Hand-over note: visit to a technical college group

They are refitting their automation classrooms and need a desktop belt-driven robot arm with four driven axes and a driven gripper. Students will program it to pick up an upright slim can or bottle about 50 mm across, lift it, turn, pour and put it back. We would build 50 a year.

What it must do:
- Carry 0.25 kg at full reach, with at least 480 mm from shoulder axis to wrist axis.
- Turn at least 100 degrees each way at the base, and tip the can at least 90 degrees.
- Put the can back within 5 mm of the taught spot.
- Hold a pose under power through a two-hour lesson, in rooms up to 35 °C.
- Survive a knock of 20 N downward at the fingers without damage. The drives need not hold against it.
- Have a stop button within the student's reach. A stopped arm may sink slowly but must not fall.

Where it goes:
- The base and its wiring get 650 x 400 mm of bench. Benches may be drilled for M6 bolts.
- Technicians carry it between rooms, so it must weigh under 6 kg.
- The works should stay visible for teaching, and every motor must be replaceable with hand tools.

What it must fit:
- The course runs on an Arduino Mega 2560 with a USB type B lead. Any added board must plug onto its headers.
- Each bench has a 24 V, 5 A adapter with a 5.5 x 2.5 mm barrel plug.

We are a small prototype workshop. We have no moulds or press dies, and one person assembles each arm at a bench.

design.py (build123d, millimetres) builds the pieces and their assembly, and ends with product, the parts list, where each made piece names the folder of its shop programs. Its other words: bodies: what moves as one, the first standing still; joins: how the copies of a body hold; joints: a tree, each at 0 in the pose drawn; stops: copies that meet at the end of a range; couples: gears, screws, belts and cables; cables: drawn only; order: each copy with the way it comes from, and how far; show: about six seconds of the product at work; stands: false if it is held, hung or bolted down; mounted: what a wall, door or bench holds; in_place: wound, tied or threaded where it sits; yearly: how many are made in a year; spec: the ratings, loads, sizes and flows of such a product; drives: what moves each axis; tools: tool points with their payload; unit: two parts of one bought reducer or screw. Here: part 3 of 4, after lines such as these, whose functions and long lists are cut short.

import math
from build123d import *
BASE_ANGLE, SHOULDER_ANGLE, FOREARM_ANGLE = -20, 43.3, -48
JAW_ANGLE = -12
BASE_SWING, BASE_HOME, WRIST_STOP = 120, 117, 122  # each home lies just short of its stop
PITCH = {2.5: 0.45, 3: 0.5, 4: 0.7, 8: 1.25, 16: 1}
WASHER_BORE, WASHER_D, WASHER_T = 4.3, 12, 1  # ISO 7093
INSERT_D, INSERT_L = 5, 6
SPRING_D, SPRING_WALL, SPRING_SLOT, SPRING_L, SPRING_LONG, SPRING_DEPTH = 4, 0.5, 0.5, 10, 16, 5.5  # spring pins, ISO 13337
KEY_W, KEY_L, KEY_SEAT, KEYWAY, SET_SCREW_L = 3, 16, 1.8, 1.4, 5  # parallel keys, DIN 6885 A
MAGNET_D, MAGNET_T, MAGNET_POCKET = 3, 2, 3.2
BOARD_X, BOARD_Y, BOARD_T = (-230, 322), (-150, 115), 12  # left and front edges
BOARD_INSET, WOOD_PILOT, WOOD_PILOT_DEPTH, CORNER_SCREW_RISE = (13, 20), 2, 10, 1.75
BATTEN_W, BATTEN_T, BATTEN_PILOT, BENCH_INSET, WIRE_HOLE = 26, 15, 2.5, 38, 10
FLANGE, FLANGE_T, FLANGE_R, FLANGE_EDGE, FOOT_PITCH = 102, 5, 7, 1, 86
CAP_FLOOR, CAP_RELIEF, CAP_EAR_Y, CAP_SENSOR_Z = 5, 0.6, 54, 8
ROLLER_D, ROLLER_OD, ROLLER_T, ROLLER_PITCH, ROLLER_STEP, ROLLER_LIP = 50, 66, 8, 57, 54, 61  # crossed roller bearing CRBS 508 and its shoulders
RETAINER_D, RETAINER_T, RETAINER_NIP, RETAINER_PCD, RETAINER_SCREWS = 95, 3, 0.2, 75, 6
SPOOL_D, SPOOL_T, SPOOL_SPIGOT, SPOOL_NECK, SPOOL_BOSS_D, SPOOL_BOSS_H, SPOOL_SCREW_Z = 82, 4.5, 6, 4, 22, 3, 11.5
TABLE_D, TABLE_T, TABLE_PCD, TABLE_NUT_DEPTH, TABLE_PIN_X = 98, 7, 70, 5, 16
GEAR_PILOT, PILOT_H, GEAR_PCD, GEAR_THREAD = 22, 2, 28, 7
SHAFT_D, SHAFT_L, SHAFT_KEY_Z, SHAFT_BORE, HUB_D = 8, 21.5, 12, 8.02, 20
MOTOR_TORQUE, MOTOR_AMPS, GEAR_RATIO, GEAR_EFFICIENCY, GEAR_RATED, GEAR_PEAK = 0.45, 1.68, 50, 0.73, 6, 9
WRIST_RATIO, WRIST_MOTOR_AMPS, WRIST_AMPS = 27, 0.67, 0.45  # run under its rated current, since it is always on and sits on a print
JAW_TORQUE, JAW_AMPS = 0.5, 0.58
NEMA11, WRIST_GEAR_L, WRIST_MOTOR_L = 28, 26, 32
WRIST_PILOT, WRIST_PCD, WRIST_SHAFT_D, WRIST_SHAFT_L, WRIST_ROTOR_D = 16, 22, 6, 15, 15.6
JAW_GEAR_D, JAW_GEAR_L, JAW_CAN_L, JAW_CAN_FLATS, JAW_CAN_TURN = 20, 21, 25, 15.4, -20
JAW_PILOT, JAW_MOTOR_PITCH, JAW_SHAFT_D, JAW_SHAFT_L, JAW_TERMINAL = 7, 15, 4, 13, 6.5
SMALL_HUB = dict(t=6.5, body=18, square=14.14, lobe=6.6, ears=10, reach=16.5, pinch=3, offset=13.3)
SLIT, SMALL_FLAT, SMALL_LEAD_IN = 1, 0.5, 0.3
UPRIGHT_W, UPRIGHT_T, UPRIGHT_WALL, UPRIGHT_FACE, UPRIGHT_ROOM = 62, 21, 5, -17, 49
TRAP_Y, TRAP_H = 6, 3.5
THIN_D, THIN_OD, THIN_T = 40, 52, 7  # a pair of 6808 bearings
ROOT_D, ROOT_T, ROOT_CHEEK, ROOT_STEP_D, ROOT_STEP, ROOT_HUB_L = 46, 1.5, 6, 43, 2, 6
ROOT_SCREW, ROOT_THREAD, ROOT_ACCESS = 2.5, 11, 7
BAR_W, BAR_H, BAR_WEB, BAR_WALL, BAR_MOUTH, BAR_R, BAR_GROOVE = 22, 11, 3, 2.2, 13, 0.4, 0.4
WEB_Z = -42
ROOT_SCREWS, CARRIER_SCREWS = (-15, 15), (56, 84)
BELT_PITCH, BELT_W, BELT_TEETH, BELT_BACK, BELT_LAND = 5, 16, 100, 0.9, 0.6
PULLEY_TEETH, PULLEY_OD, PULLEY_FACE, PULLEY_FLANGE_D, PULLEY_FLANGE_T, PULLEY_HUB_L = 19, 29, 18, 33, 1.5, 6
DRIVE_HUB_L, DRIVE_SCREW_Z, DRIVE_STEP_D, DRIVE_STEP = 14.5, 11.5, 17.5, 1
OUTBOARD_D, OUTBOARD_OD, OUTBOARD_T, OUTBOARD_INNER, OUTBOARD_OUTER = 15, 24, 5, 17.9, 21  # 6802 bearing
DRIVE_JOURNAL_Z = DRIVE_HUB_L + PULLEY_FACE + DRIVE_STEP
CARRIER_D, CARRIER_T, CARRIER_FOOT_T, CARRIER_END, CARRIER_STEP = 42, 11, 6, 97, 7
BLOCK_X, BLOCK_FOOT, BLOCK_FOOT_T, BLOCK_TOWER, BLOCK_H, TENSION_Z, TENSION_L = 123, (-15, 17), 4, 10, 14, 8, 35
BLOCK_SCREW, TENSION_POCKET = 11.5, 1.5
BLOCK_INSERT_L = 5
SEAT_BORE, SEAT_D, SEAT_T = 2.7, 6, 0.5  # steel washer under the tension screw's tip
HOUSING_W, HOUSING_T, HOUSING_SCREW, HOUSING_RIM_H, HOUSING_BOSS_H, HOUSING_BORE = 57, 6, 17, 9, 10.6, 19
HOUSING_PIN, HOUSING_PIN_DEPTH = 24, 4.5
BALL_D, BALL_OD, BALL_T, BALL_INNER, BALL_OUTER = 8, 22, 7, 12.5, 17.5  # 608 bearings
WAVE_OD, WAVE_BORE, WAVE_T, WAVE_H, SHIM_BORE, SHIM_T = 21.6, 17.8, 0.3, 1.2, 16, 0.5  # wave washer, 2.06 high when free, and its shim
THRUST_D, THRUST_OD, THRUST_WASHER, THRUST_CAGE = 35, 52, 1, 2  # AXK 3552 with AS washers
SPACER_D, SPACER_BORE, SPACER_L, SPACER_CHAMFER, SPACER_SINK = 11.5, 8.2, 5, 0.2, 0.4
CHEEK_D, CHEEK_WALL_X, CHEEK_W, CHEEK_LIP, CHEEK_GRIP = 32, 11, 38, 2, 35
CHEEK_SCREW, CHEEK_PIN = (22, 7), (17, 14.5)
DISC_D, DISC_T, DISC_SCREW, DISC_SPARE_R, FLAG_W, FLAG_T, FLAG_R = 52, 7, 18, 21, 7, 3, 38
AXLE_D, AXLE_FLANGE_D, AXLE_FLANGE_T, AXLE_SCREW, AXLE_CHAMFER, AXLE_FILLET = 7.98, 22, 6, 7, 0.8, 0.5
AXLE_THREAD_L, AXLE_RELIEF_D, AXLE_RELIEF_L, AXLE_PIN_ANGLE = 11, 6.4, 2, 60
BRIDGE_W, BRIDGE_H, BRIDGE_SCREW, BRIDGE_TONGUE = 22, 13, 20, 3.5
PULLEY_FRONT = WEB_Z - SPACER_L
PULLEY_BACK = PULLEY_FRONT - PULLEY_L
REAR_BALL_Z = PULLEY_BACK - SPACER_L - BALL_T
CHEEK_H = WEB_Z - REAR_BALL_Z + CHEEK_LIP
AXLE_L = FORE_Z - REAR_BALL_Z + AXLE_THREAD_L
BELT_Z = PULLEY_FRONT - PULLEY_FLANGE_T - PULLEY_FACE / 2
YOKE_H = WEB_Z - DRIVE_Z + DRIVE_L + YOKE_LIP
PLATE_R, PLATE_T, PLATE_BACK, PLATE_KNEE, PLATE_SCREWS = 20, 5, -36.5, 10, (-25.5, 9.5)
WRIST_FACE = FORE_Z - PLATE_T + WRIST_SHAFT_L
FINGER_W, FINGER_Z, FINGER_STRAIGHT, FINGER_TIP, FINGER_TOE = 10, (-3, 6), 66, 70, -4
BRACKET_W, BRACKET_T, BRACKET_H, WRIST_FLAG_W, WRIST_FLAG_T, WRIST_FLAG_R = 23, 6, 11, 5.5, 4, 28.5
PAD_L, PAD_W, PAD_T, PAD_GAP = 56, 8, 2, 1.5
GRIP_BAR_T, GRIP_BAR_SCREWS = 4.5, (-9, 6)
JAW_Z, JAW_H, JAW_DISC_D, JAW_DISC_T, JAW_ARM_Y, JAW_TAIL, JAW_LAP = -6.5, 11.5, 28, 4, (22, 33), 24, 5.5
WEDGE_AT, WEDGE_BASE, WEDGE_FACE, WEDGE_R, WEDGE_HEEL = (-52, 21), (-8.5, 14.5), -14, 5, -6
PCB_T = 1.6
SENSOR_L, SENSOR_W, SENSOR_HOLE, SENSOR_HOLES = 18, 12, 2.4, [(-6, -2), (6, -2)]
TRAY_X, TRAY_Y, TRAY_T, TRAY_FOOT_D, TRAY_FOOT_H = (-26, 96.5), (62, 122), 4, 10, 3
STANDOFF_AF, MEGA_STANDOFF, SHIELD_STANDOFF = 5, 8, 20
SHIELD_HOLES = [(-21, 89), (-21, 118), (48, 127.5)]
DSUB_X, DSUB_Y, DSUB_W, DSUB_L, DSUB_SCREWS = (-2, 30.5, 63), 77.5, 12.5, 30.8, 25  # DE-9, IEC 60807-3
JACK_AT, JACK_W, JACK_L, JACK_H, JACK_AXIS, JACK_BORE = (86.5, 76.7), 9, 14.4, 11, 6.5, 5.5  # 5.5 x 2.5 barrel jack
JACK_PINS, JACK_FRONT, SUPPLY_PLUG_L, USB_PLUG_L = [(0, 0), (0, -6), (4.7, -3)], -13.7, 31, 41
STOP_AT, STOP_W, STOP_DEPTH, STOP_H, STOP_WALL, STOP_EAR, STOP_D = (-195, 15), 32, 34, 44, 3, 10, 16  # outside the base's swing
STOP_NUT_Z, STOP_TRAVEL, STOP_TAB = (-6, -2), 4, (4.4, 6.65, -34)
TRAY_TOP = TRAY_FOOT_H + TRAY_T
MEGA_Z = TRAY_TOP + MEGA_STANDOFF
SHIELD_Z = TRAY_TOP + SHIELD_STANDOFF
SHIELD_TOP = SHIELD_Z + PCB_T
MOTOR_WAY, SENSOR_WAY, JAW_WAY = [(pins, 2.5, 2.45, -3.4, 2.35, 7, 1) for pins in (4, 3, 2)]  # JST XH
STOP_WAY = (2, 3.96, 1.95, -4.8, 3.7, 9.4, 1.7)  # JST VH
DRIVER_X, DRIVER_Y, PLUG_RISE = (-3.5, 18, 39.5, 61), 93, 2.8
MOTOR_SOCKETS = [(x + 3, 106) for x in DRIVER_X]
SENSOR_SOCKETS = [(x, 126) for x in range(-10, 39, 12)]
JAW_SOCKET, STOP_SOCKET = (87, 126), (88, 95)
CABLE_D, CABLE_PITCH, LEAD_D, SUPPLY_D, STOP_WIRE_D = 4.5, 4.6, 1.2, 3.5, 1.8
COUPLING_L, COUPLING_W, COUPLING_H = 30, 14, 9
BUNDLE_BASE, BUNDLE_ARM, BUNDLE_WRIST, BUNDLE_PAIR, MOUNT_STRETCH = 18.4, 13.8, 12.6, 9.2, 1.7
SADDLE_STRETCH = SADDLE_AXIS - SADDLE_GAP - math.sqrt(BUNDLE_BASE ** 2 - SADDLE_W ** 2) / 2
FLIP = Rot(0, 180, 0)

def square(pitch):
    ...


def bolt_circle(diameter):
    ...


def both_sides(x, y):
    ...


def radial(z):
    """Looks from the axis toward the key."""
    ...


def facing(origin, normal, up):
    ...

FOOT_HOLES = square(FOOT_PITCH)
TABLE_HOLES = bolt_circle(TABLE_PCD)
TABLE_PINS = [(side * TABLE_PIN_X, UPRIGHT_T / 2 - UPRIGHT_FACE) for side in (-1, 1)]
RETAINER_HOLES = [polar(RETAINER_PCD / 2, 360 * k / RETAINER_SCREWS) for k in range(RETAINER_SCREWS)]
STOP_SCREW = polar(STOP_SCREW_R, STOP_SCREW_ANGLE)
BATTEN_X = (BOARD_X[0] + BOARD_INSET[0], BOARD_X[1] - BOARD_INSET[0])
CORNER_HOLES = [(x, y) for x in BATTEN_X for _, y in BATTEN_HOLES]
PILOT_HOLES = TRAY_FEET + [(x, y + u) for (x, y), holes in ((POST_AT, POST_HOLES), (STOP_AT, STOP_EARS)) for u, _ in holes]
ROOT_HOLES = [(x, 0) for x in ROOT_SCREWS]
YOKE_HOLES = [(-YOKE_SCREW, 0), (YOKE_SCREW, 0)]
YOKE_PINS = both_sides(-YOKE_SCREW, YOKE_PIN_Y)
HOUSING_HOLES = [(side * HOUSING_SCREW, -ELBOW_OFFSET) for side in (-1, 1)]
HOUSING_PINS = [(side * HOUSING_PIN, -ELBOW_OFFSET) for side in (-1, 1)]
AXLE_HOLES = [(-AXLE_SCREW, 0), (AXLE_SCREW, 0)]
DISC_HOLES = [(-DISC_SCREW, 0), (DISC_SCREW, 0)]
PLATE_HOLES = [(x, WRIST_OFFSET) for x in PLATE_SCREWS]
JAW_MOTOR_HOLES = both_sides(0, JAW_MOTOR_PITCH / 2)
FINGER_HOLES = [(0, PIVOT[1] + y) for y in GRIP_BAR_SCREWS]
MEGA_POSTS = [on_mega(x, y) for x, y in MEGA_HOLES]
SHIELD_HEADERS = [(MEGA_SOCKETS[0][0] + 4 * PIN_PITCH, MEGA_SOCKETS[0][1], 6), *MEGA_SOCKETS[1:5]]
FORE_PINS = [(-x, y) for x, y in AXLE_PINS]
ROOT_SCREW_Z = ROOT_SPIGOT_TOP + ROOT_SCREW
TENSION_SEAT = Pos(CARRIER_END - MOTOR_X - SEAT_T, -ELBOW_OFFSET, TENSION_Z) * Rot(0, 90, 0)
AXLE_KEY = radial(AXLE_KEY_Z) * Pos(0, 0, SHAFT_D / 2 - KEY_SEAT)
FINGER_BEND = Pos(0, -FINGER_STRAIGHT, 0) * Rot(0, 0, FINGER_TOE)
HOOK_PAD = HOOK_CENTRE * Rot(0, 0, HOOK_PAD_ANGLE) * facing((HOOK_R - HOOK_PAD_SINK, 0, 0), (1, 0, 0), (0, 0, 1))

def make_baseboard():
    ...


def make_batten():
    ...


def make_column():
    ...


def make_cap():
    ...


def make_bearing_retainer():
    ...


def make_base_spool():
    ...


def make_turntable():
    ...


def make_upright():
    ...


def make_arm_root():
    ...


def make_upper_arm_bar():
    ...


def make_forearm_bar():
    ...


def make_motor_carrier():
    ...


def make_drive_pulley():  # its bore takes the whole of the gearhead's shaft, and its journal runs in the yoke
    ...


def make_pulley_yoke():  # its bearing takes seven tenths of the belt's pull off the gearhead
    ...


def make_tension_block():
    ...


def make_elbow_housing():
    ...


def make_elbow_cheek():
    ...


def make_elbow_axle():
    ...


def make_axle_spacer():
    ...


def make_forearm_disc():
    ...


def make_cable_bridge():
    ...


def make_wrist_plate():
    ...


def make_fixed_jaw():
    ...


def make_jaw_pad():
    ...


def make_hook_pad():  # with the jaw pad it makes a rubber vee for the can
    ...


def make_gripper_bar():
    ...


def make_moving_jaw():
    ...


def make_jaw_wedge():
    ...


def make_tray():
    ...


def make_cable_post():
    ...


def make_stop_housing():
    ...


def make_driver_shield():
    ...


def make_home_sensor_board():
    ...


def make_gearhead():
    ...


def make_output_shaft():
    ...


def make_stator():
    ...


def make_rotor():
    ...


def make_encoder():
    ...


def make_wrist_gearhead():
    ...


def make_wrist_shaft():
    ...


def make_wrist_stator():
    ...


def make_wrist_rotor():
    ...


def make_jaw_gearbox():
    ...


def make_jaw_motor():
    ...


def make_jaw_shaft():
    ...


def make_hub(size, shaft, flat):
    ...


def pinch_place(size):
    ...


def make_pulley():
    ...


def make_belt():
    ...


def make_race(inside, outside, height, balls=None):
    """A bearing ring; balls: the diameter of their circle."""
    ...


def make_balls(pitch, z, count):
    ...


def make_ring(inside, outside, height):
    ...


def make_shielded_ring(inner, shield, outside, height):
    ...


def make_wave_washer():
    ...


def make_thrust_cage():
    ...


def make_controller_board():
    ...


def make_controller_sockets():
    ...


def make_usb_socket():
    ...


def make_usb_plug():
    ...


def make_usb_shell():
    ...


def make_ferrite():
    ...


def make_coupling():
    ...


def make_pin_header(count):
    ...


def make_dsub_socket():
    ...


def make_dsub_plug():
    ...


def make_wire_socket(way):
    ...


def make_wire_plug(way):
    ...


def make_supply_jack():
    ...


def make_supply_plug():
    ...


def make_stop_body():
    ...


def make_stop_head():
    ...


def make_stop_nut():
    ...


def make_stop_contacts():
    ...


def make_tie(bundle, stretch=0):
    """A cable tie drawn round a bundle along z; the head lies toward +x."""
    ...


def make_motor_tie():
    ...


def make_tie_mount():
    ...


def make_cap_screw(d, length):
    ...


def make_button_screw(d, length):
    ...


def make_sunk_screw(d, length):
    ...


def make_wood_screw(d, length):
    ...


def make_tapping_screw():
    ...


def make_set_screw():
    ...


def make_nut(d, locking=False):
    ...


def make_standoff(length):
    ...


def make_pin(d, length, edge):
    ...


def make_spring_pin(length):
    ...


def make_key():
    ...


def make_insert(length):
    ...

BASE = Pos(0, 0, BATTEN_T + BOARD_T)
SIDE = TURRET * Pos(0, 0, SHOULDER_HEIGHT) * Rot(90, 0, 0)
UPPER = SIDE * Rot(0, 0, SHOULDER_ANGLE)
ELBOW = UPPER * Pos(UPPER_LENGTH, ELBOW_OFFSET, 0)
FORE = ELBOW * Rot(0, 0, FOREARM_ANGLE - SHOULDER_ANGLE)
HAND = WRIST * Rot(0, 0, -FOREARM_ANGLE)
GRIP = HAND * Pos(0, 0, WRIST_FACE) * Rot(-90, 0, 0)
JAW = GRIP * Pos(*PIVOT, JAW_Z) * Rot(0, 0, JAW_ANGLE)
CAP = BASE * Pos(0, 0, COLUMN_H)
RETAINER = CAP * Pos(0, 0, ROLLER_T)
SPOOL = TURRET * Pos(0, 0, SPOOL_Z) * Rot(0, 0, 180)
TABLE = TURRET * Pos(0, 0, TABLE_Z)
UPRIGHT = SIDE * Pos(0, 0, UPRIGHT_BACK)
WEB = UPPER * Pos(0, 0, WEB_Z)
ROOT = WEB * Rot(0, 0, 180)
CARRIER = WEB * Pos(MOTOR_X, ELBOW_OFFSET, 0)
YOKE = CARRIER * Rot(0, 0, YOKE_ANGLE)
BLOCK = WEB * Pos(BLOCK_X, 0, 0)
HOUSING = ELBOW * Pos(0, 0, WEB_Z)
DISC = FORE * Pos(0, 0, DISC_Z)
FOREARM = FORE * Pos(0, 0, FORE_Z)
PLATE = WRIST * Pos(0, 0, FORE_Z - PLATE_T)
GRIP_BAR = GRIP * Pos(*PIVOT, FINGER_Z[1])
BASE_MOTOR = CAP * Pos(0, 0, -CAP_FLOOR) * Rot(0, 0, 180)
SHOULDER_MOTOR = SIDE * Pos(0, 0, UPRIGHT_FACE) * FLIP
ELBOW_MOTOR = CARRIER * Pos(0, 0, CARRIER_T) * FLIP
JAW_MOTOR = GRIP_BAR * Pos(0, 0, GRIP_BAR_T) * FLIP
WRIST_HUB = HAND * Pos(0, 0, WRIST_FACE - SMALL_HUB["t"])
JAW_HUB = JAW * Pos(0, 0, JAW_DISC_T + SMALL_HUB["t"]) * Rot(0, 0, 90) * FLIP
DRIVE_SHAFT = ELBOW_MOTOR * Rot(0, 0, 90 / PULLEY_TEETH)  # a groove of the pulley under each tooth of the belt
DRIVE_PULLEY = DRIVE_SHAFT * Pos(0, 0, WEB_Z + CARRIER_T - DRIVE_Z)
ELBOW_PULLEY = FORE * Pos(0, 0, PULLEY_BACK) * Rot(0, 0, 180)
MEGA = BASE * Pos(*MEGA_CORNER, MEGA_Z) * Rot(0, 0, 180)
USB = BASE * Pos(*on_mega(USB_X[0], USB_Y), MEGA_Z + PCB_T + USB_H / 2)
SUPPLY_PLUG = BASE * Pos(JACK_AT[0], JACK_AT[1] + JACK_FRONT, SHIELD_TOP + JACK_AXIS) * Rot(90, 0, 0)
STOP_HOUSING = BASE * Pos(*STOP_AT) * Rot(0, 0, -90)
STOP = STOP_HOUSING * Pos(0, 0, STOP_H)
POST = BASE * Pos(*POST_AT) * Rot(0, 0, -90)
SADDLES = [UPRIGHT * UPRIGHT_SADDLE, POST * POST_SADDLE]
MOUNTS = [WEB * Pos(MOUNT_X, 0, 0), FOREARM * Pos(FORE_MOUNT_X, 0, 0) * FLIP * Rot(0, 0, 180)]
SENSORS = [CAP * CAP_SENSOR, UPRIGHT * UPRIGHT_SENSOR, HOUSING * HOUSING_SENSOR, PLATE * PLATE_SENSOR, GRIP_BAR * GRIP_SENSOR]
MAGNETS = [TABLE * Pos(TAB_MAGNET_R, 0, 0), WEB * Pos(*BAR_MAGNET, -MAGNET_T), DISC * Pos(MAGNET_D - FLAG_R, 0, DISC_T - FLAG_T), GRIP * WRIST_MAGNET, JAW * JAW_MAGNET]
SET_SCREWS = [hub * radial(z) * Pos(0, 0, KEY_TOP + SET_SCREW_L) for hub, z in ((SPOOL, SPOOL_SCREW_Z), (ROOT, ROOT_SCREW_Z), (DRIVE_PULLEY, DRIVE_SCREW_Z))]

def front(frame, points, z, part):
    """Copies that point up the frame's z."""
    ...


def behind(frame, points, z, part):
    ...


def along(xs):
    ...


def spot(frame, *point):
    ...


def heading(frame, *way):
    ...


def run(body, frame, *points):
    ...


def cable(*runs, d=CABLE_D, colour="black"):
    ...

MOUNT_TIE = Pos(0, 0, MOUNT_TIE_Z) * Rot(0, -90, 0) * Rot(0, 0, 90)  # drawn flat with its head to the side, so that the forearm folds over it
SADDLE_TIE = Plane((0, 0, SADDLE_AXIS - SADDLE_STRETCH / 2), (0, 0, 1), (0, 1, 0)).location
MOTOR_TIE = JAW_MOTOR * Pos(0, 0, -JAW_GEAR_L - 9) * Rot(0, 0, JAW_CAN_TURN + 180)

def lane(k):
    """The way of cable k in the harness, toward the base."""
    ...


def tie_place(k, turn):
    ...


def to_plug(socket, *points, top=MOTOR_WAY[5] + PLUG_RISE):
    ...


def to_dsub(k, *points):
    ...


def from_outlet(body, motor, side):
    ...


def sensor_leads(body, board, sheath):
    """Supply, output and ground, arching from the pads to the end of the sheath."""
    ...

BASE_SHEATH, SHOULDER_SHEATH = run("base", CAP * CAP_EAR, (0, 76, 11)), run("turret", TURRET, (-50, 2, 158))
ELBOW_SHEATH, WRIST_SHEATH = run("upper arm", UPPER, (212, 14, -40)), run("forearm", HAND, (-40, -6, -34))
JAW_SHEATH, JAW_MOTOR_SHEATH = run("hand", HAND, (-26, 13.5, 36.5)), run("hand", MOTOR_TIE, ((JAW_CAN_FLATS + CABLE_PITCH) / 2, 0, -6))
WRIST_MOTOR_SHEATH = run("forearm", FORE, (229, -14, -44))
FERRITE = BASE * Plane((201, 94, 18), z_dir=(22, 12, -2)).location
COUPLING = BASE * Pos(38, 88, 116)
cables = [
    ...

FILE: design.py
    cable(from_outlet("turret", SHOULDER_MOTOR, 1), run("turret", SIDE, (-17, -25, 23), (-41, -25, 18), (-56, -31, -6)), lane(7),
          to_plug(MOTOR_SOCKETS[1], (70, 95, 136), (93, 98, 136), (106, 84, 128), (94, 69, 115), (66, 89, 98), (48, 100, 76), (28, 105, 60))),
    cable(from_outlet("turret", SHOULDER_MOTOR, -1), run("turret", SIDE, (-3, -27, 26), (-45, -35, 26), (-54, -43, 6)), lane(8), run("base", BASE, (-4, 90, 117)),
          run("base", COUPLING, (-COUPLING_L / 2, 0, 0), (0, 0, 0), (COUPLING_L / 2, 0, 0)), to_dsub(1, (71, 91, 114), (78, 106, 104), (64, 117, 96), (39, 100, 99), (34, 82, 92))),
    cable(SHOULDER_SHEATH, lane(9), to_plug(SENSOR_SOCKETS[1], (2, 116, 123), (33, 134, 118), (49, 132, 102), (40, 127, 76), (10, 125, 62))),
    cable(from_outlet("upper arm", ELBOW_MOTOR, 1), run("upper arm", UPPER, (57, 2.5, 15), (58.5, -5, 0)), lane(5), to_plug(MOTOR_SOCKETS[2], (94, 103, 109), (105, 104, 83), (94, 112, 65), (72, 110, 62), (50, 109, 56))),
    cable(from_outlet("upper arm", ELBOW_MOTOR, -1), run("upper arm", UPPER, (66, 3, 14), (62, -7, -1)), lane(6), to_dsub(2, (81, 89, 115), (81, 78, 102), (66, 76, 88))),
    cable(ELBOW_SHEATH, lane(4), to_plug(SENSOR_SOCKETS[2], (99, 104, 110), (97, 113, 92), (80, 115, 74), (48, 122, 64), (21, 125, 54))),
    cable(WRIST_MOTOR_SHEATH, lane(3), to_plug(MOTOR_SOCKETS[3], (99, 112, 116), (120, 113, 96), (124, 121, 76), (108, 120, 60), (88, 116, 58), (71, 109, 54))),
    cable(WRIST_SHEATH, lane(2), to_plug(SENSOR_SOCKETS[3], (87, 111, 107), (95, 107, 88), (86, 112, 69), (60, 120, 60), (33, 125, 53))),
    cable(JAW_SHEATH, lane(1), to_plug(SENSOR_SOCKETS[4], (88, 106, 113), (101, 123, 94), (100, 124, 67), (76, 130, 56), (47, 127, 55))),
    cable(JAW_MOTOR_SHEATH, run("hand", MOTOR_TIE, ((JAW_CAN_FLATS + CABLE_PITCH) / 2, 0, 2)), run("hand", HAND, (-33, 25, 36)), lane(0),
          to_plug(JAW_SOCKET, (97, 116, 111), (124, 120, 102), (136, 128, 74), (124, 132, 59), (98, 129, 56))),
    *[lead for body, board, sheath in zip(("base", "turret", "upper arm", "forearm", "hand"), SENSORS, (BASE_SHEATH, SHOULDER_SHEATH, ELBOW_SHEATH, WRIST_SHEATH, JAW_SHEATH))
      for lead in sensor_leads(body, board, sheath)],
    *[cable(run("forearm", PLATE, (-NEMA11 / 2, 1.5 * k - 2, 5 - WRIST_GEAR_L - WRIST_MOTOR_L), (-24, 1.5 * k - 3, -44), (-32, 2.2 * k, -30)), WRIST_MOTOR_SHEATH, d=LEAD_D, colour=colour)
      for k, colour in enumerate(("blue", "red", "black", "green"))],
    *[cable(run("hand", MOTOR_TIE, (0, y, -19), (9, y, -19), (14, y / 2, -14)), JAW_MOTOR_SHEATH, d=LEAD_D, colour=colour)
      for y, colour in ((-JAW_TERMINAL, "red"), (JAW_TERMINAL, "black"))],
    *[cable(run("base", STOP, (STOP_TAB[0], side * STOP_TAB[1], STOP_TAB[2]), (STOP_TAB[0], side * 2, -STOP_H), (STOP_TAB[0], side * 1.5, -STOP_H - BOARD_T)),  # under the board
            run("base", BASE, (-184, 18 - side, -22), (-120, 62 - side, -22), (-45, 103 - side, -21), (-20 + side, 122, -16),
                (-10 + side, 134, 2), (10, 138, 24 + side), (50, 138, 36 + side), (74, 122, 45 + side), (85 + side, 102, 50 + side)),
            to_plug((STOP_SOCKET[0] + side * STOP_WAY[1] / 2, STOP_SOCKET[1]), top=STOP_WAY[5] + PLUG_RISE), d=STOP_WIRE_D, colour="red") for side in (1, -1)],
    cable([["base", spot(SUPPLY_PLUG, 0, 0, SUPPLY_PLUG_L), (0, -1, 0)]],
          run("base", BASE, (82, 18, 28), (70, 16, 14), (59, 27, 5), (56, 44, 3), (42, 57, 2), (10, 57, 3), (-18, 55, 3), (-34, 69, 9), (-33, 90, 10), (-33, 112, 7), (-33, 132, -14), (-33, 170, -25)), d=SUPPLY_D),
    cable([["base", spot(USB, USB_PLUG_L, 0, 0), (1, 0, 0)]], run("base", BASE, (172, 82, 21)), run("base", FERRITE, (0, 0, -14), (0, 0, 0), (0, 0, 14)), run("base", BASE, (224, 116, 5), (228, 138, -16), (228, 175, -24)), colour="#0a8f8c"),
]

if __name__ == "__main__":
    gearhead, stator, rotor, encoder, output = make_gearhead(), make_stator(), make_rotor(), make_encoder(), make_output_shaft()
    spacer, insert, spring_pin = make_axle_spacer(), make_insert(INSERT_L), make_spring_pin(SPRING_L)
    inner_608, outer_608, washer = make_ring(BALL_D, BALL_INNER, BALL_T), make_shielded_ring(BALL_INNER, BALL_OUTER, BALL_OD, BALL_T), make_ring(WASHER_BORE, WASHER_D, WASHER_T)
    nut, lock_nut, magnet = make_nut(4), make_nut(4, True), make_pin(MAGNET_D, MAGNET_T, 0.2)
    m4x8, m4x12, m4x16, m4x35, m4x40 = (make_cap_screw(4, length) for length in (8, 12, 16, 35, 40))
    m3x10, button_m3x10, sunk_m4x10, sunk_m4x25 = make_cap_screw(3, 10), make_button_screw(3, 10), make_sunk_screw(4, 10), make_sunk_screw(4, 25)
    sensor, tapping, set_screw = make_home_sensor_board(), make_tapping_screw(), make_set_screw()
    header, dsub_socket, dsub_plug = make_pin_header(8), make_dsub_socket(), make_dsub_plug()
    thin_pitch, thin_places = (THIN_D + THIN_OD) / 2, [WEB * Pos(0, 0, ROOT_STEP + z) for z in (0, THIN_T)]
    thin_outer, thin_inner = make_race(thin_pitch + 1.8, THIN_OD, THIN_T, thin_pitch), make_race(THIN_D, thin_pitch - 1.8, THIN_T, thin_pitch)
    thin_balls, outboard = make_balls(thin_pitch, THIN_T / 2, 28), DRIVE_PULLEY * Pos(0, 0, DRIVE_JOURNAL_Z)
    assembly = Compound(children=[
        Pos(0, 0, BATTEN_T) * make_baseboard(),  # Baseboard-1
        *front(Pos(), along(BATTEN_X), 0, make_batten()),  # Batten
        *front(BASE, CORNER_HOLES, CORNER_SCREW_RISE, make_wood_screw(4, 25)),  # Batten screw
        BASE * make_column(),  # Column-1
        *front(BASE, FOOT_HOLES, FLANGE_T, make_cap_screw(4, 25)),  # Foot screw
        *behind(BASE, FOOT_HOLES, -BOARD_T, washer),  # Foot washer
        *behind(BASE, FOOT_HOLES, -BOARD_T - WASHER_T, lock_nut),  # Foot nut
        CAP * make_cap(),  # Cap-1
        *front(CAP, FOOT_HOLES, FLANGE_T, m4x16),  # Cap bolt
        *behind(CAP, FOOT_HOLES, -FLANGE_T, lock_nut),  # Cap nut
        BASE_MOTOR * gearhead,  # Base gearhead-1
        BASE_MOTOR * stator,  # Base stator-1
        BASE_MOTOR * rotor,  # Base rotor-1
        BASE_MOTOR * encoder,  # Base encoder-1
        BASE_MOTOR * Rot(0, 0, BASE_ANGLE) * output,  # Base output shaft-1
        *front(CAP, bolt_circle(GEAR_PCD), -CAP_RELIEF, button_m3x10),  # Base motor screw, nylon patch
        CAP * make_race(ROLLER_PITCH + 0.1, ROLLER_OD, ROLLER_T),  # Base bearing outer ring-1
        CAP * make_race(ROLLER_D, ROLLER_PITCH, ROLLER_T),  # Base bearing inner ring-1
        RETAINER * make_bearing_retainer(),  # Bearing retainer-1
        *behind(CAP, RETAINER_HOLES, -CAP_FLOOR, make_cap_screw(3, 16)),  # Outer ring screw, nylon patch
        RETAINER * Pos(*STOP_SCREW, RETAINER_T) * make_cap_screw(3, 6),  # Base stop screw, nylon patch-1
        SPOOL * make_base_spool(),  # Base spool-1
        *[place * set_screw for place in SET_SCREWS],  # Set screw, nylon patch
        TABLE * make_turntable(),  # Turntable-1
        *front(TABLE, TABLE_PINS, -SPOOL_T, make_spring_pin(SPRING_LONG)),  # Turntable pin
        *behind(TABLE, TABLE_HOLES[2:], -SPOOL_T, sunk_m4x10),  # Turntable screw, nylon patch
        *front(TABLE, TABLE_HOLES[2:], TABLE_T - TABLE_NUT_DEPTH, nut),  # Turntable nut
        *behind(TABLE, TABLE_HOLES[:2], -SPOOL_T, sunk_m4x25),  # Upright screw, nylon patch
        *front(TABLE, TABLE_HOLES[:2], TABLE_T + TRAP_Y, nut.rotate(Axis.Z, 90)),  # Upright nut
        UPRIGHT * make_upright(),  # Upright-1
        SHOULDER_MOTOR * gearhead,  # Shoulder gearhead-1
        SHOULDER_MOTOR * stator,  # Shoulder stator-1
        SHOULDER_MOTOR * rotor,  # Shoulder rotor-1
        SHOULDER_MOTOR * encoder,  # Shoulder encoder-1
        SHOULDER_MOTOR * Rot(0, 0, -SHOULDER_ANGLE) * output,  # Shoulder output shaft-1
        *behind(SIDE, bolt_circle(GEAR_PCD), UPRIGHT_FACE - UPRIGHT_WALL, button_m3x10),  # Shoulder motor screw, nylon patch
        *[place * thin_outer for place in thin_places],  # Shoulder bearing outer ring
        *[place * thin_balls for place in thin_places],  # Shoulder bearing balls
        *[place * thin_inner for place in thin_places],  # Shoulder bearing inner ring
        ROOT * make_arm_root(),  # Arm root-1
        WEB * Rot(180, 0, 0) * make_upper_arm_bar(),  # Upper arm bar-1
        *behind(WEB, ROOT_HOLES, -BAR_WEB, m4x12),  # Upper bar screw
        CARRIER * make_motor_carrier(),  # Motor carrier-1
        *front(WEB, along(CARRIER_SCREWS), CARRIER_FOOT_T, washer),  # Carrier washer
        *front(WEB, along(CARRIER_SCREWS), CARRIER_FOOT_T + WASHER_T, m4x16),  # Carrier screw
        *behind(WEB, along(CARRIER_SCREWS), -BAR_WEB, lock_nut),  # Carrier nut
        ELBOW_MOTOR * gearhead,  # Elbow gearhead-1
        ELBOW_MOTOR * stator,  # Elbow stator-1
        ELBOW_MOTOR * rotor,  # Elbow rotor-1
        ELBOW_MOTOR * encoder,  # Elbow encoder-1
        DRIVE_SHAFT * output,  # Elbow output shaft-1
        *behind(CARRIER, bolt_circle(GEAR_PCD), 0, make_button_screw(3, 16)),  # Elbow motor screw, nylon patch
        DRIVE_PULLEY * make_drive_pulley(),  # Drive pulley-1
        outboard * make_shielded_ring(OUTBOARD_INNER, OUTBOARD_OUTER, OUTBOARD_OD, OUTBOARD_T),  # Yoke bearing outer ring-1
        outboard * make_ring(OUTBOARD_D, OUTBOARD_INNER, OUTBOARD_T),  # Yoke bearing inner ring-1
        YOKE * Pos(0, 0, -YOKE_H) * make_pulley_yoke(),  # Pulley yoke-1
        *behind(YOKE, YOKE_HOLES, 0, insert),  # Carrier insert
        *front(YOKE, YOKE_PINS, -SPRING_L / 2, spring_pin),  # Yoke pin
        *behind(YOKE, YOKE_HOLES, -YOKE_H, m4x40),  # Yoke screw
        ELBOW_PULLEY * make_pulley(),  # Pulley-1
        CARRIER * Pos(0, 0, BELT_Z - WEB_Z) * make_belt(),  # Timing belt-1
        CARRIER * TENSION_SEAT * make_ring(SEAT_BORE, SEAT_D, SEAT_T),  # Tension seat-1
        BLOCK * make_tension_block(),  # Tension block-1
        BLOCK * FLIP * make_insert(BLOCK_INSERT_L),  # Block insert-1
        BLOCK * Pos(0, 0, -BAR_WEB) * FLIP * m4x8,  # Tower screw-1
        BLOCK * Pos(BLOCK_SCREW, 0, BLOCK_FOOT_T) * make_sunk_screw(4, 12),  # Block screw-1
        BLOCK * Pos(BLOCK_SCREW, 0, -BAR_WEB) * FLIP * lock_nut,  # Block nut-1
        WEB * Pos(CARRIER_END + TENSION_L, 0, TENSION_Z) * Rot(0, 90, 0) * m4x35,  # Tension screw-1
        BLOCK * Pos(TENSION_POCKET - BLOCK_TOWER / 2, 0, TENSION_Z) * Rot(0, -90, 0) * Rot(0, 0, 90) * lock_nut,  # Tension nut-1
        *[place * make_tie_mount() for place in MOUNTS],  # Tie mount
        HOUSING * make_elbow_housing(),  # Elbow housing-1
        *front(HOUSING, HOUSING_HOLES, HOUSING_T, m4x16),  # Housing screw
        *behind(HOUSING, HOUSING_HOLES, -BAR_WEB, lock_nut),  # Housing nut
        *behind(HOUSING, both_sides(*CHEEK_SCREW), 0, insert),  # Housing insert
        *front(HOUSING, HOUSING_PINS, HOUSING_PIN_DEPTH - SPRING_L, spring_pin),  # Housing pin
        *front(HOUSING, both_sides(*CHEEK_PIN), -SPRING_L / 2, spring_pin),  # Cheek pin
        HOUSING * Pos(0, 0, BALL_T + WAVE_H) * make_ring(SHIM_BORE, BALL_OD, SHIM_T),  # Elbow shim-1
        HOUSING * Pos(0, 0, BALL_T) * make_wave_washer(),  # Wave washer-1
        HOUSING * Pos(0, 0, -CHEEK_H) * make_elbow_cheek(),  # Elbow cheek-1
        *behind(HOUSING, both_sides(*CHEEK_SCREW), -CHEEK_GRIP, m4x40),  # Cheek screw
        *[ELBOW * Pos(0, 0, z) * outer_608 for z in (WEB_Z, REAR_BALL_Z)],  # Elbow bearing outer ring
        *[ELBOW * Pos(0, 0, z) * inner_608 for z in (WEB_Z, REAR_BALL_Z)],  # Elbow bearing inner ring
        HOUSING * Pos(0, 0, BALL_T) * make_thrust_cage(),  # Thrust bearing cage-1
        DISC * Pos(0, 0, -THRUST_WASHER) * make_ring(THRUST_D, THRUST_OD, THRUST_WASHER),  # Thrust bearing washer-1
        FOREARM * FLIP * make_elbow_axle(),  # Elbow axle-1
        *front(FOREARM, FORE_PINS, -AXLE_FLANGE_T, spring_pin),  # Axle pin
        FOREARM * FLIP * AXLE_KEY * make_key(),  # Axle key-1
        *[FORE * Pos(0, 0, z) * spacer for z in (WEB_Z + BALL_T, PULLEY_FRONT, PULLEY_BACK - SPACER_L)],  # Axle spacer
        FORE * Pos(0, 0, REAR_BALL_Z) * FLIP * make_nut(8, True),  # Axle nut-1
        DISC * make_forearm_disc(),  # Forearm disc-1
        *front(DISC, DISC_HOLES + bolt_circle(2 * DISC_SPARE_R), DISC_T, insert),  # Disc insert
        FOREARM * make_forearm_bar(),  # Forearm bar-1
        *front(FOREARM, AXLE_HOLES + DISC_HOLES, BAR_WEB, m4x8),  # Forearm screw, nylon patch
        FOREARM * make_cable_bridge(),  # Cable bridge-1
        *behind(DISC, both_sides(0, BRIDGE_SCREW), 0, sunk_m4x25),  # Bridge screw
        *front(FOREARM, both_sides(0, BRIDGE_SCREW), BRIDGE_H, lock_nut),  # Bridge nut
        PLATE * make_wrist_plate(),  # Wrist plate-1
        *behind(PLATE, PLATE_HOLES, 0, m4x16),  # Wrist plate screw
        *front(PLATE, PLATE_HOLES, PLATE_T + BAR_WEB, lock_nut),  # Wrist plate nut
        PLATE * make_wrist_gearhead(),  # Wrist gearhead-1
        PLATE * make_wrist_stator(),  # Wrist stator-1
        PLATE * make_wrist_rotor(),  # Wrist rotor-1
        PLATE * Rot(0, 0, -FOREARM_ANGLE) * make_wrist_shaft(),  # Wrist output shaft-1
        *front(PLATE, bolt_circle(WRIST_PCD), PLATE_T, make_button_screw(3, 8)),  # Wrist motor screw, nylon patch
        WRIST_HUB * make_hub(SMALL_HUB, WRIST_SHAFT_D, SMALL_FLAT),  # Wrist hub-1
        WRIST_HUB * pinch_place(SMALL_HUB) * m3x10,  # Small pinch screw, nylon patch-1
        GRIP * make_fixed_jaw(),  # Fixed jaw-1
        *front(HAND, square(SMALL_HUB["square"])[:2], WRIST_FACE + BRACKET_T, make_button_screw(4, 12)),  # Tool screw, nylon patch
        *front(GRIP, FINGER_HOLES, FINGER_Z[1], insert),  # Gripper insert
        GRIP * FINGER_BEND * facing((-FINGER_W / 2, -PAD_GAP - PAD_L / 2, sum(FINGER_Z) / 2), (-1, 0, 0), (0, 0, 1)) * make_jaw_pad(),  # Jaw pad-1
        GRIP * HOOK_PAD * make_hook_pad(),  # Hook pad-1
        GRIP_BAR * make_gripper_bar(),  # Gripper bar-1
        *front(GRIP, FINGER_HOLES, FINGER_Z[1] + GRIP_BAR_T, make_cap_screw(4, 10)),  # Gripper bar screw
        JAW_MOTOR * make_jaw_gearbox(),  # Gripper gearbox-1
        JAW_MOTOR * make_jaw_motor(),  # Gripper motor-1
        JAW_MOTOR * Rot(0, 0, -90 - JAW_ANGLE) * make_jaw_shaft(),  # Gripper shaft-1
        *behind(GRIP_BAR, JAW_MOTOR_HOLES, 0, make_button_screw(2.5, 8)),  # Gripper motor screw, nylon patch
        JAW_HUB * make_hub(SMALL_HUB, JAW_SHAFT_D, SMALL_FLAT),  # Gripper hub-1
        JAW_HUB * pinch_place(SMALL_HUB) * m3x10,  # Small pinch screw, nylon patch-2
        JAW * make_moving_jaw(),  # Moving jaw-1
        *behind(JAW, square(SMALL_HUB["square"]), 0, sunk_m4x10),  # Gripper hub screw, nylon patch
        JAW * Pos(*WEDGE_AT) * make_jaw_wedge(),  # Jaw wedge-1
        JAW * Pos(*WEDGE_AT) * FLIP * make_sunk_screw(4, 18),  # Wedge screw-1
        JAW * Pos(*WEDGE_AT, JAW_H) * lock_nut,  # Wedge nut-1
        *[place * sensor for place in SENSORS],  # Home sensor board
        *[screw for place in SENSORS for screw in front(place, SENSOR_HOLES, PCB_T, tapping)],  # Sensor screw
        *[place * magnet for place in MAGNETS],  # Homing magnet
        BASE * make_tray(),  # Tray-1
        *front(BASE, PILOT_HOLES, TRAY_TOP, make_wood_screw(3, 16)),  # Tray screw
        *front(BASE, MEGA_POSTS, TRAY_TOP, make_standoff(MEGA_STANDOFF)),  # Short standoff
        *front(BASE, SHIELD_HOLES, TRAY_TOP, make_standoff(SHIELD_STANDOFF)),  # Long standoff
        *behind(BASE, MEGA_POSTS + SHIELD_HOLES, TRAY_FOOT_H, make_cap_screw(2.5, 8)),  # Standoff screw
        MEGA * make_controller_board(),  # Controller board-1
        MEGA * make_controller_sockets(),  # Controller sockets-1
        MEGA * make_usb_socket(),  # Controller USB socket-1
        *front(BASE, MEGA_POSTS, MEGA_Z + PCB_T, make_cap_screw(2.5, 5)),  # Board screw
        BASE * Pos(0, 0, SHIELD_Z) * make_driver_shield(),  # Driver shield-1
        *front(BASE, SHIELD_HOLES, SHIELD_TOP, make_cap_screw(2.5, 5)),  # Board screw
        MEGA * Pos(*SHIELD_HEADERS[0][:2], SHIELD_Z - MEGA_Z) * make_pin_header(6),  # Short pin header-1
        *front(MEGA, [h[:2] for h in SHIELD_HEADERS[1:]], SHIELD_Z - MEGA_Z, header),  # Pin header
        *front(BASE, [(x, DSUB_Y) for x in DSUB_X], SHIELD_TOP, dsub_socket),  # Encoder socket
        *front(BASE, [(x, DSUB_Y) for x in DSUB_X], SHIELD_TOP, dsub_plug),  # Encoder plug
        *front(BASE, MOTOR_SOCKETS, SHIELD_TOP, make_wire_socket(MOTOR_WAY)),  # Motor socket
        *front(BASE, MOTOR_SOCKETS, SHIELD_TOP, make_wire_plug(MOTOR_WAY)),  # Motor plug
        *front(BASE, SENSOR_SOCKETS, SHIELD_TOP, make_wire_socket(SENSOR_WAY)),  # Sensor socket
        *front(BASE, SENSOR_SOCKETS, SHIELD_TOP, make_wire_plug(SENSOR_WAY)),  # Sensor plug
        BASE * Pos(*JAW_SOCKET, SHIELD_TOP) * make_wire_socket(JAW_WAY),  # Gripper socket-1
        BASE * Pos(*JAW_SOCKET, SHIELD_TOP) * make_wire_plug(JAW_WAY),  # Gripper plug-1
        BASE * Pos(*STOP_SOCKET, SHIELD_TOP) * make_wire_socket(STOP_WAY),  # Stop socket-1
        BASE * Pos(*STOP_SOCKET, SHIELD_TOP) * make_wire_plug(STOP_WAY),  # Stop plug-1
        BASE * Pos(*JACK_AT, SHIELD_TOP) * make_supply_jack(),  # Supply jack-1
        SUPPLY_PLUG * make_supply_plug(),  # Supply plug-1
        USB * make_usb_plug(),  # USB plug-1
        USB * make_usb_shell(),  # USB plug shell-1
        POST * make_cable_post(),  # Cable post-1
        STOP_HOUSING * make_stop_housing(),  # Stop housing-1
        STOP * make_stop_body(),  # Stop button body-1
        STOP * make_stop_head(),  # Stop button head-1
        STOP * Pos(0, 0, -STOP_WALL - STOP_NUT_Z[1]) * make_stop_nut(),  # Stop button nut-1
        STOP * make_stop_contacts(),  # Stop button contacts-1
        FERRITE * make_ferrite(),  # USB ferrite-1
        COUPLING * make_coupling(),  # Encoder cable coupling-1
        *[tie_place(k, turn) * make_tie(BUNDLE_PAIR) for k, turn in ((0, 90), (1, 180), (5, 0))],  # Gripper cable tie
        *[tie_place(k, turn) * make_tie(BUNDLE_WRIST) for k, turn in ((9, 180), (19, 180))],  # Forearm cable tie
        *[tie_place(k, turn) * make_tie(BUNDLE_ARM) for k, turn in ((28, 0), (-1, 90))],  # Arm cable tie

        *[place * SADDLE_TIE * make_tie(BUNDLE_BASE, SADDLE_STRETCH) for place in SADDLES],  # Saddle cable tie
        *[place * MOUNT_TIE * make_tie(BUNDLE_WRIST, MOUNT_STRETCH) for place in MOUNTS],  # Mount cable tie
        MOTOR_TIE * make_motor_tie(),  # Motor cable tie-1
    ])


def each(name, first, last=None):
    """each("Pin", 3) names Pin-1 to Pin-3; each("Pin", 2, 3) names Pin-2 and Pin-3."""
    return [f"{name}-{k}" for k in (range(first, last + 1) if last else range(1, first + 1))]


def one(*names):
    return [f"{name}-1" for name in names]


def printed(folder):
    return {"folder": folder, "material": "PETG", "finish": "white plastic"}


def bought(name, finish="stainless steel", material=None, grams=None, **more):
    return {"bought": name, "finish": finish, **({"material": material, "grams": grams} if material else {}), **more}


def tapped(d, points, z0, z1):
    return [{"male": False, "d": d, "pitch": PITCH[d], "from": [x, y, z0], "to": [x, y, z1]} for x, y in points]


def thread(d, place, z0, z1, male=False):
    return [{"male": male, "d": d, "pitch": PITCH[d], "from": spot(place, 0, 0, z0), "to": spot(place, 0, 0, z1)}]


def set_screw_thread(z, d):
    return thread(4, radial(z), SHAFT_D / 2 + KEYWAY, d / 2)


def geared_stepper(joint):
    unit = (f"NEMA 17 stepper motor {MOTOR_TORQUE} N m, {MOTOR_AMPS} A, with planetary gearbox {GEAR_RATIO}:1, {GEAR_RATED} N m lasting and {GEAR_PEAK} N m momentary, "
            "keyed shaft, and 1000-line encoder")
    return {f"{joint} gearhead": bought(unit, "satin steel", "steel", 170, threads=tapped(3, bolt_circle(GEAR_PCD), 0, -GEAR_THREAD)),
            f"{joint} output shaft": bought(unit, "ground steel", "steel", 100),
            f"{joint} stator": bought(unit, "black paint", "steel", 225),
            f"{joint} rotor": bought(unit, "steel", "steel", 65),
            f"{joint} encoder": bought(unit, "black plastic", "ABS", 35)}


def clamping_hub(size, shaft, grams):
    holes = tapped(4, square(size["square"]), 0, size["t"]) + thread(size["pinch"], pinch_place(size), -(size["ears"] + SLIT) / 2, -size["ears"])
    return bought(f"clamping hub, {shaft} mm D bore, four M4", "aluminium", "aluminium 6061", grams, threads=holes)


def spring_pins(length, grams, *names):
    return {name: bought(f"slotted spring pin ISO 13337 4 x {length}, light duty, 8 kN", "oiled spring steel", "spring steel", grams, flexible=True) for name in names}


def thin_parts(k):
    return [f"Shoulder bearing {part}-{k}" for part in ("outer ring", "balls", "inner ring")]


def connector(name, series, grams):
    return {f"{name} socket": bought(f"{series} header", "natural white nylon", "PA66", grams), f"{name} plug": bought(f"{series} crimp housing", "natural white nylon", "PA66", grams)}


def motor_parts(joint):
    return one(*(f"{joint} {part}" for part in ("gearhead", "stator", "rotor", "encoder", "output shaft")))


def sensor_parts(k):
    return [f"Home sensor board-{k}", *each("Sensor screw", 2 * k - 1, 2 * k)]


def hinge(name, on, moves, frame, **more):
    return {"name": name, "type": "hinge", "on": on, "moves": moves, "at": frame.position, "axis": heading(frame, 0, 0, 1), **more}


def put(copies, way=None, travel=30):
    return {"put": [copies] if isinstance(copies, str) else copies, **({"from": way, "travel": travel} if way is not None else {})}


def group(name, way, travel, *steps):
    """Built aside, then put in as one."""
    return [{"group": name, "steps": flat(steps)}, put(f"@{name}", way, travel)]


def flat(steps):
    return [step for item in steps for step in (item if isinstance(item, list) else [item])]


def fit_sensor(k):
    way = heading(SENSORS[k - 1], 0, 0, 1)
    return [put(sensor_parts(k)[:1], way, 10), put(sensor_parts(k)[1:], way, 10)]


def under_flange(name, lift):
    """The fasteners between the column's flanges come in from the corners."""
    return [{"put": [copy], "path": [(0, 0, lift), (x / 2, y / 2, 0)]} for copy, (x, y) in zip(each(name, 4), FOOT_HOLES)]


def fit_pinch_screw(copy, hub):
    return put(copy, heading(hub, 1, 0, 0), 14)


def fit_set_screw(k, travel):
    return put(f"Set screw, nylon patch-{k}", heading(SET_SCREWS[k - 1], 0, 0, 1), travel)


UP, DOWN, FRONT, BACK = (0, 0, 1), (0, 0, -1), heading(SIDE, 0, 0, 1), heading(SIDE, 0, 0, -1)
BASE_RANGE = [-BASE_SWING - BASE_ANGLE, BASE_SWING - BASE_ANGLE]
WRIST_UNIT = f"NEMA 11 stepper motor {WRIST_MOTOR_AMPS} A with planetary gearbox {WRIST_RATIO}:1, 1.3 N m at the output"  # 0.06 N m at the motor, 81% efficient
JAW_UNIT = f"gear motor 20 mm, 12 V, 250:1, 50 rpm, {JAW_TORQUE} N m"
ROLLER_UNIT = "crossed roller bearing CRBS 508, 50 x 66 x 8, one-piece rings, 6.1 kN"
THIN_UNIT = "thin section bearing 40 x 52 x 7, radial, 3.4 kN"
THRUST_UNIT = "needle thrust bearing AXK 3552 with two AS 3552 washers"
STOP_UNIT = "emergency stop button 16 mm, 30 mm head, twist release, 1 NC"
MEGA_UNIT, USB_UNIT = "Arduino Mega 2560 controller", "USB lead, type B plug, with ferrite"
ROLLER_PARTS, YOKE_BEARING = one("Base bearing outer ring", "Base bearing inner ring"), one("Yoke bearing outer ring", "Yoke bearing inner ring")
HEADERS = ["Short pin header-1", *each("Pin header", 4)]
SOCKETS = [*one("Supply jack", "Gripper socket", "Stop socket"), *each("Encoder socket", 3), *each("Motor socket", 4), *each("Sensor socket", 5)]
PLUGS = [*one("Gripper plug", "Stop plug"), *each("Encoder plug", 3), *each("Motor plug", 4), *each("Sensor plug", 5)]
TIES = [*each("Gripper cable tie", 3), *each("Forearm cable tie", 2), *each("Arm cable tie", 2), *each("Saddle cable tie", 2), *each("Mount cable tie", 2), "Motor cable tie-1"]
STANDARD = {  # screws under reversing load have a nylon patch, since a liquid lock would crack the prints
    "ISO4762 M2.5x5": ["Board screw"], "ISO4762 M2.5x8": ["Standoff screw"],
    "ISO4762 M3x6": ["Base stop screw, nylon patch"], "ISO4762 M3x10": ["Small pinch screw, nylon patch"], "ISO4762 M3x16": ["Outer ring screw, nylon patch"],
    "ISO4762 M4x8": ["Tower screw", "Forearm screw, nylon patch"], "ISO4762 M4x10": ["Gripper bar screw"], "ISO4762 M4x12": ["Upper bar screw"], "ISO4762 M4x25": ["Foot screw"],
    "ISO4762 M4x16": ["Cap bolt", "Carrier screw", "Housing screw", "Wrist plate screw"], "ISO4762 M4x40": ["Cheek screw", "Yoke screw"],
    "ISO7380 M2.5x8": ["Gripper motor screw, nylon patch"], "ISO7380 M3x8": ["Wrist motor screw, nylon patch"],
    "ISO7380 M3x10": ["Base motor screw, nylon patch", "Shoulder motor screw, nylon patch"], "ISO7380 M3x16": ["Elbow motor screw, nylon patch"], "ISO7380 M4x12": ["Tool screw, nylon patch"],
    "ISO10642 M4x10": ["Turntable screw, nylon patch", "Gripper hub screw, nylon patch"], "ISO10642 M4x12": ["Block screw"],
    "ISO10642 M4x18": ["Wedge screw"], "ISO10642 M4x25": ["Bridge screw", "Upright screw, nylon patch"],
    "ISO4026 M4x5": ["Set screw, nylon patch"], "ISO4032 M4": ["Turntable nut", "Upright nut"], "ISO7089 M2.5": ["Tension seat"],
    "ISO10511 M4": ["Foot nut", "Cap nut", "Carrier nut", "Block nut", "Tension nut", "Housing nut", "Bridge nut", "Wrist plate nut", "Wedge nut"], "ISO7040 M8": ["Axle nut"],
    "MAGNET 3x2": ["Homing magnet"], "TAPPING 2.2x6.5": ["Sensor screw"], "WOOD 3x16": ["Tray screw"],
    "BEARING 608": ["Elbow bearing outer ring", "Elbow bearing inner ring"], "BEARING 6802": ["Yoke bearing outer ring", "Yoke bearing inner ring"],
}

product = {
    "name": "Desktop belt-driven robot arm",
    "yearly": 50,
    "pieces": {
        "Baseboard": {"folder": "baseboard", "material": "plywood", "finish": "spruce"},
        "Batten": {"folder": "batten", "material": "spruce", "finish": "spruce"},
        **{name: printed(name.lower().replace(" ", "_")) for name in (
            "Column", "Cap", "Turntable", "Upright", "Motor carrier", "Pulley yoke", "Tension block", "Elbow housing", "Elbow cheek", "Forearm disc",
            "Cable bridge", "Wrist plate", "Fixed jaw", "Gripper bar", "Moving jaw", "Jaw wedge", "Tray", "Cable post", "Stop housing")},
        "Bearing retainer": {"folder": "bearing_retainer", "material": "mild steel S235", "finish": "blackened steel", "threads": tapped(3, RETAINER_HOLES + [STOP_SCREW], 0, RETAINER_T)},
        "Base spool": {"folder": "base_spool", "material": "aluminium 6061-T6", "finish": "black anodised aluminium", "threads": set_screw_thread(SPOOL_SCREW_Z, SPOOL_BOSS_D)},
        "Arm root": {"folder": "arm_root", "material": "aluminium 7075-T6", "finish": "aluminium",
                     "threads": set_screw_thread(ROOT_SCREW_Z, HUB_D) + tapped(4, ROOT_HOLES, 0, ROOT_THREAD)},
        "Drive pulley": {"folder": "drive_pulley", "material": "aluminium 6061-T6", "finish": "aluminium", "threads": set_screw_thread(DRIVE_SCREW_Z, HUB_D)},
        "Upper arm bar": {"folder": "upper_arm_bar", "material": "aluminium 6063-T6", "finish": "aluminium"},
        "Forearm bar": {"folder": "forearm_bar", "material": "aluminium 6063-T6", "finish": "aluminium"},
        "Elbow axle": {"folder": "elbow_axle", "material": "free-cutting steel 11SMnPb30", "finish": "blackened steel",
                       "threads": thread(8, Pos(), AXLE_L - AXLE_THREAD_L, AXLE_L, male=True) + tapped(4, AXLE_HOLES, 0, AXLE_FLANGE_T)},
        "Axle spacer": {"folder": "axle_spacer", "material": "free-cutting steel 11SMnPb30", "finish": "blackened steel"},
        "Jaw pad": {"folder": "jaw_pad", "material": "rubber", "finish": "dark grey rubber"},
        "Hook pad": {"folder": "hook_pad", "material": "rubber", "finish": "dark grey rubber"},
        "Driver shield": {"folder": "driver_shield", "material": "FR4", "finish": "green"},
        "Home sensor board": {"folder": "home_sensor_board", "material": "FR4", "finish": "green"},
        **{name: bought(size) for size, names in STANDARD.items() for name in names},
        **{name: bought("INSERT M4x6", "brass") for name in ("Carrier insert", "Housing insert", "Disc insert", "Gripper insert")},
        "Block insert": bought(f"INSERT M4x{BLOCK_INSERT_L}", "brass"),
        "Tension screw": bought("socket cap screw M4 x 35, fully threaded", "stainless steel", "stainless steel 304", 3.9, threads=thread(4, Pos(), 0, -TENSION_L, male=True)),
        **spring_pins(SPRING_L, 0.4, "Yoke pin", "Housing pin", "Cheek pin", "Axle pin"), **spring_pins(SPRING_LONG, 0.64, "Turntable pin"),
        "Axle key": bought("parallel key DIN6885 A 3 x 3 x 16, steel C45", "bright steel", "steel C45", 1.08),
        "Wave washer": bought("wave spring washer for bearing 608, 21.6 x 17.8 x 0.3, 30 N", "bright steel", "spring steel", 0.28, flexible=True),
        "Elbow shim": bought("shim ring 16 x 22 x 0.5, steel, DIN 988", "bright steel", "steel", 0.7),
        "Batten screw": bought("WOOD 4x25", "brass"),
        **{name: bought("large or penny washer ISO7093 M4, 12 x 1, zinc steel", "zinc steel", "mild steel", 0.8) for name in ("Foot washer", "Carrier washer")},
        **{name: bought(f"hexagon standoff M2.5 x {length}, female-female, aluminium", "black anodised aluminium", "aluminium 6061", grams, threads=tapped(2.5, [(0, 0)], 0, length))
           for name, length, grams in (("Short standoff", MEGA_STANDOFF, 0.4), ("Long standoff", SHIELD_STANDOFF, 0.9))},
        **geared_stepper("Base"), **geared_stepper("Shoulder"), **geared_stepper("Elbow"),
        "Wrist gearhead": bought(WRIST_UNIT, "satin steel", "steel", 50, threads=tapped(3, bolt_circle(WRIST_PCD), 0, 2 - GEAR_THREAD)),
        "Wrist output shaft": bought(WRIST_UNIT, "ground steel", "steel", 35),
        "Wrist stator": bought(WRIST_UNIT, "black paint", "steel", 88),
        "Wrist rotor": bought(WRIST_UNIT, "steel", "steel", 22),
        "Gripper gearbox": bought(JAW_UNIT, "grey steel", "steel", 24, threads=tapped(2.5, JAW_MOTOR_HOLES, 0, -4.5)),
        "Gripper motor": bought(JAW_UNIT, "zinc steel", "steel", 19),
        "Gripper shaft": bought(JAW_UNIT, "ground steel", "steel", 2),
        "Wrist hub": clamping_hub(SMALL_HUB, WRIST_SHAFT_D, 6),
        "Gripper hub": clamping_hub(SMALL_HUB, JAW_SHAFT_D, 6),
        "Pulley": bought(f"timing pulley AT5, {PULLEY_TEETH} teeth, 16 mm belt, bore 8 with keyway", "aluminium", "aluminium 6061", 38),
        "Timing belt": bought(f"timing belt AT5 GEN III, steel cords, 16 wide, endless, {BELT_TEETH * BELT_PITCH} long, {BELT_TEETH} teeth, 1200 N", "black rubber", "rubber", 27, flexible=True),
        "Base bearing outer ring": bought(ROLLER_UNIT, "ground steel", "bearing steel", 50),
        "Base bearing inner ring": bought(ROLLER_UNIT, "ground steel", "bearing steel", 34),
        "Shoulder bearing outer ring": bought(THIN_UNIT, "ground steel", "bearing steel", 15.1),
        "Shoulder bearing balls": bought(THIN_UNIT, "brass", "bearing steel", 3.5),
        "Shoulder bearing inner ring": bought(THIN_UNIT, "ground steel", "bearing steel", 13.3),
        "Thrust bearing cage": bought(THRUST_UNIT, "steel", "bearing steel", 19),
        "Thrust bearing washer": bought(THRUST_UNIT, "steel", "bearing steel", 9),
        "Controller board": bought(MEGA_UNIT, "#12559c paint", "FR4", 19),
        "Controller sockets": bought(MEGA_UNIT, "black plastic", "PBT", 14),
        "Controller USB socket": bought(MEGA_UNIT, "nickel", "steel", 4),
        "Short pin header": bought("pin header 1x6, 2.54 mm pitch, low body", "black plastic", "PBT", 0.4),
        "Pin header": bought("pin header 1x8, 2.54 mm pitch, low body", "black plastic", "PBT", 0.5),
        "Encoder socket": bought("D-sub DE-9 socket, upright, for boards, with screw posts", "nickel", "steel", 7),
        "Encoder plug": bought("D-sub DE-9 plug, moulded, with thumb screws", "black plastic", "PVC", 18),
        **connector("Motor", "JST XH 4-way 3 A", 0.5), **connector("Sensor", "JST XH 3-way 3 A", 0.4),
        **connector("Gripper", "JST XH 2-way 3 A", 0.3), **connector("Stop", "JST VH 2-way 10 A", 0.7),
        "Supply jack": bought("barrel jack 5.5 x 2.5 with round pins, 24 V 5 A", "black plastic", "PBT", 1.8),
        "Supply plug": bought("DC barrel plug 5.5 x 2.5 of the 24 V 5 A adapter", "black plastic", "PVC", 5),
        "USB plug": bought(USB_UNIT, "#0a8f8c plastic", "PVC", 6),
        "USB plug shell": bought(USB_UNIT, "nickel", "steel", 2),
        "USB ferrite": bought("ferrite sleeve 15 x 28, moulded on its lead", "#0a8f8c plastic", "ferrite", 13),
        "Encoder cable coupling": bought("6-way in-line connector, mated", "black plastic", "PA66", 3),
        "Stop button body": bought(STOP_UNIT, "black plastic", "PA6", 5, threads=thread(STOP_D, Pos(), -9.5, -0.5, male=True)),
        "Stop button head": bought(STOP_UNIT, "red plastic", "PA6", 6),
        "Stop button nut": bought(STOP_UNIT, "grey plastic", "PA6", 1.5, threads=thread(STOP_D, Pos(), *STOP_NUT_Z)),
        "Stop button contacts": bought(STOP_UNIT, "grey plastic", "PA6", 5),
        "Tie mount": bought("self-adhesive cable tie mount 20 x 20, nylon", "black plastic", "PA66", 1),
        **{name.rpartition("-")[0]: bought("cable tie 3.6 x 140, nylon, 180 N", "black plastic", "PA66", 0.4, flexible=True) for name in TIES},
    },
    "bodies": {
        "base": ["Baseboard-1"],
        "turret": [*one("Base output shaft", "Base spool", "Set screw, nylon patch", "Base bearing inner ring", "Turntable", "Upright", "Homing magnet", "Saddle cable tie",
                        "Shoulder gearhead", "Shoulder stator", "Shoulder encoder"),
                   *each("Turntable pin", 2), *each("Turntable screw, nylon patch", 2), *each("Turntable nut", 2), *each("Upright screw, nylon patch", 2), *each("Upright nut", 2),
                   *each("Shoulder bearing outer ring", 2), *each("Shoulder bearing balls", 2), *each("Shoulder motor screw, nylon patch", 4), *sensor_parts(2)],
        "upper arm": [*one("Shoulder output shaft", "Arm root", "Upper arm bar", "Motor carrier", "Elbow gearhead", "Elbow stator", "Elbow encoder", "Pulley yoke", "Yoke bearing outer ring",
                           "Timing belt", "Tension block", "Block insert", "Tower screw", "Block screw", "Block nut", "Tension screw", "Tension nut", "Tension seat",
                           "Tie mount", "Mount cable tie", "Arm cable tie", "Elbow housing", "Elbow shim", "Wave washer", "Elbow cheek", "Thrust bearing cage"),
                      "Set screw, nylon patch-2", "Homing magnet-2", *each("Shoulder bearing inner ring", 2), *each("Upper bar screw", 2),
                      *each("Carrier washer", 2), *each("Carrier screw", 2), *each("Carrier nut", 2), *each("Elbow motor screw, nylon patch", 4),
                      *each("Carrier insert", 2), *each("Yoke pin", 2), *each("Yoke screw", 2), *each("Housing pin", 2), *each("Cheek pin", 2),
                      *each("Housing screw", 2), *each("Housing nut", 2), *each("Housing insert", 2), *each("Cheek screw", 2), *each("Elbow bearing outer ring", 2), *sensor_parts(3)],
        "forearm": [*one("Thrust bearing washer", "Elbow axle", "Axle key", "Pulley", "Axle nut", "Forearm disc", "Forearm bar", "Cable bridge", "Wrist plate", "Wrist gearhead", "Wrist stator"),
                    "Homing magnet-3", "Tie mount-2", "Mount cable tie-2", *each("Axle pin", 2), *each("Elbow bearing inner ring", 2), *each("Axle spacer", 3), *each("Disc insert", 6),
                    *each("Forearm screw, nylon patch", 4), *each("Bridge screw", 2), *each("Bridge nut", 2), *each("Wrist plate screw", 2), *each("Wrist plate nut", 2),
                    *each("Wrist motor screw, nylon patch", 4), *each("Forearm cable tie", 2), *sensor_parts(4)],
        "hand": [*one("Wrist output shaft", "Wrist hub", "Small pinch screw, nylon patch", "Fixed jaw", "Jaw pad", "Hook pad", "Gripper bar", "Gripper gearbox", "Gripper motor", "Motor cable tie"),
                 "Homing magnet-4", *each("Tool screw, nylon patch", 2), *each("Gripper insert", 2), *each("Gripper bar screw", 2), *each("Gripper motor screw, nylon patch", 2),
                 *each("Gripper cable tie", 3), *sensor_parts(5)],
        "jaw": [*one("Gripper shaft", "Gripper hub", "Moving jaw", "Jaw wedge", "Wedge screw", "Wedge nut"), "Small pinch screw, nylon patch-2", "Homing magnet-5", *each("Gripper hub screw, nylon patch", 4)],
        "stop head": ["Stop button head-1"],
        "drive pulley": [*one("Elbow output shaft", "Drive pulley", "Yoke bearing inner ring"), "Set screw, nylon patch-3"],
        **{f"{joint} rotor": one(f"{joint.capitalize()} rotor") for joint in ("base", "shoulder", "elbow", "wrist")},
    },
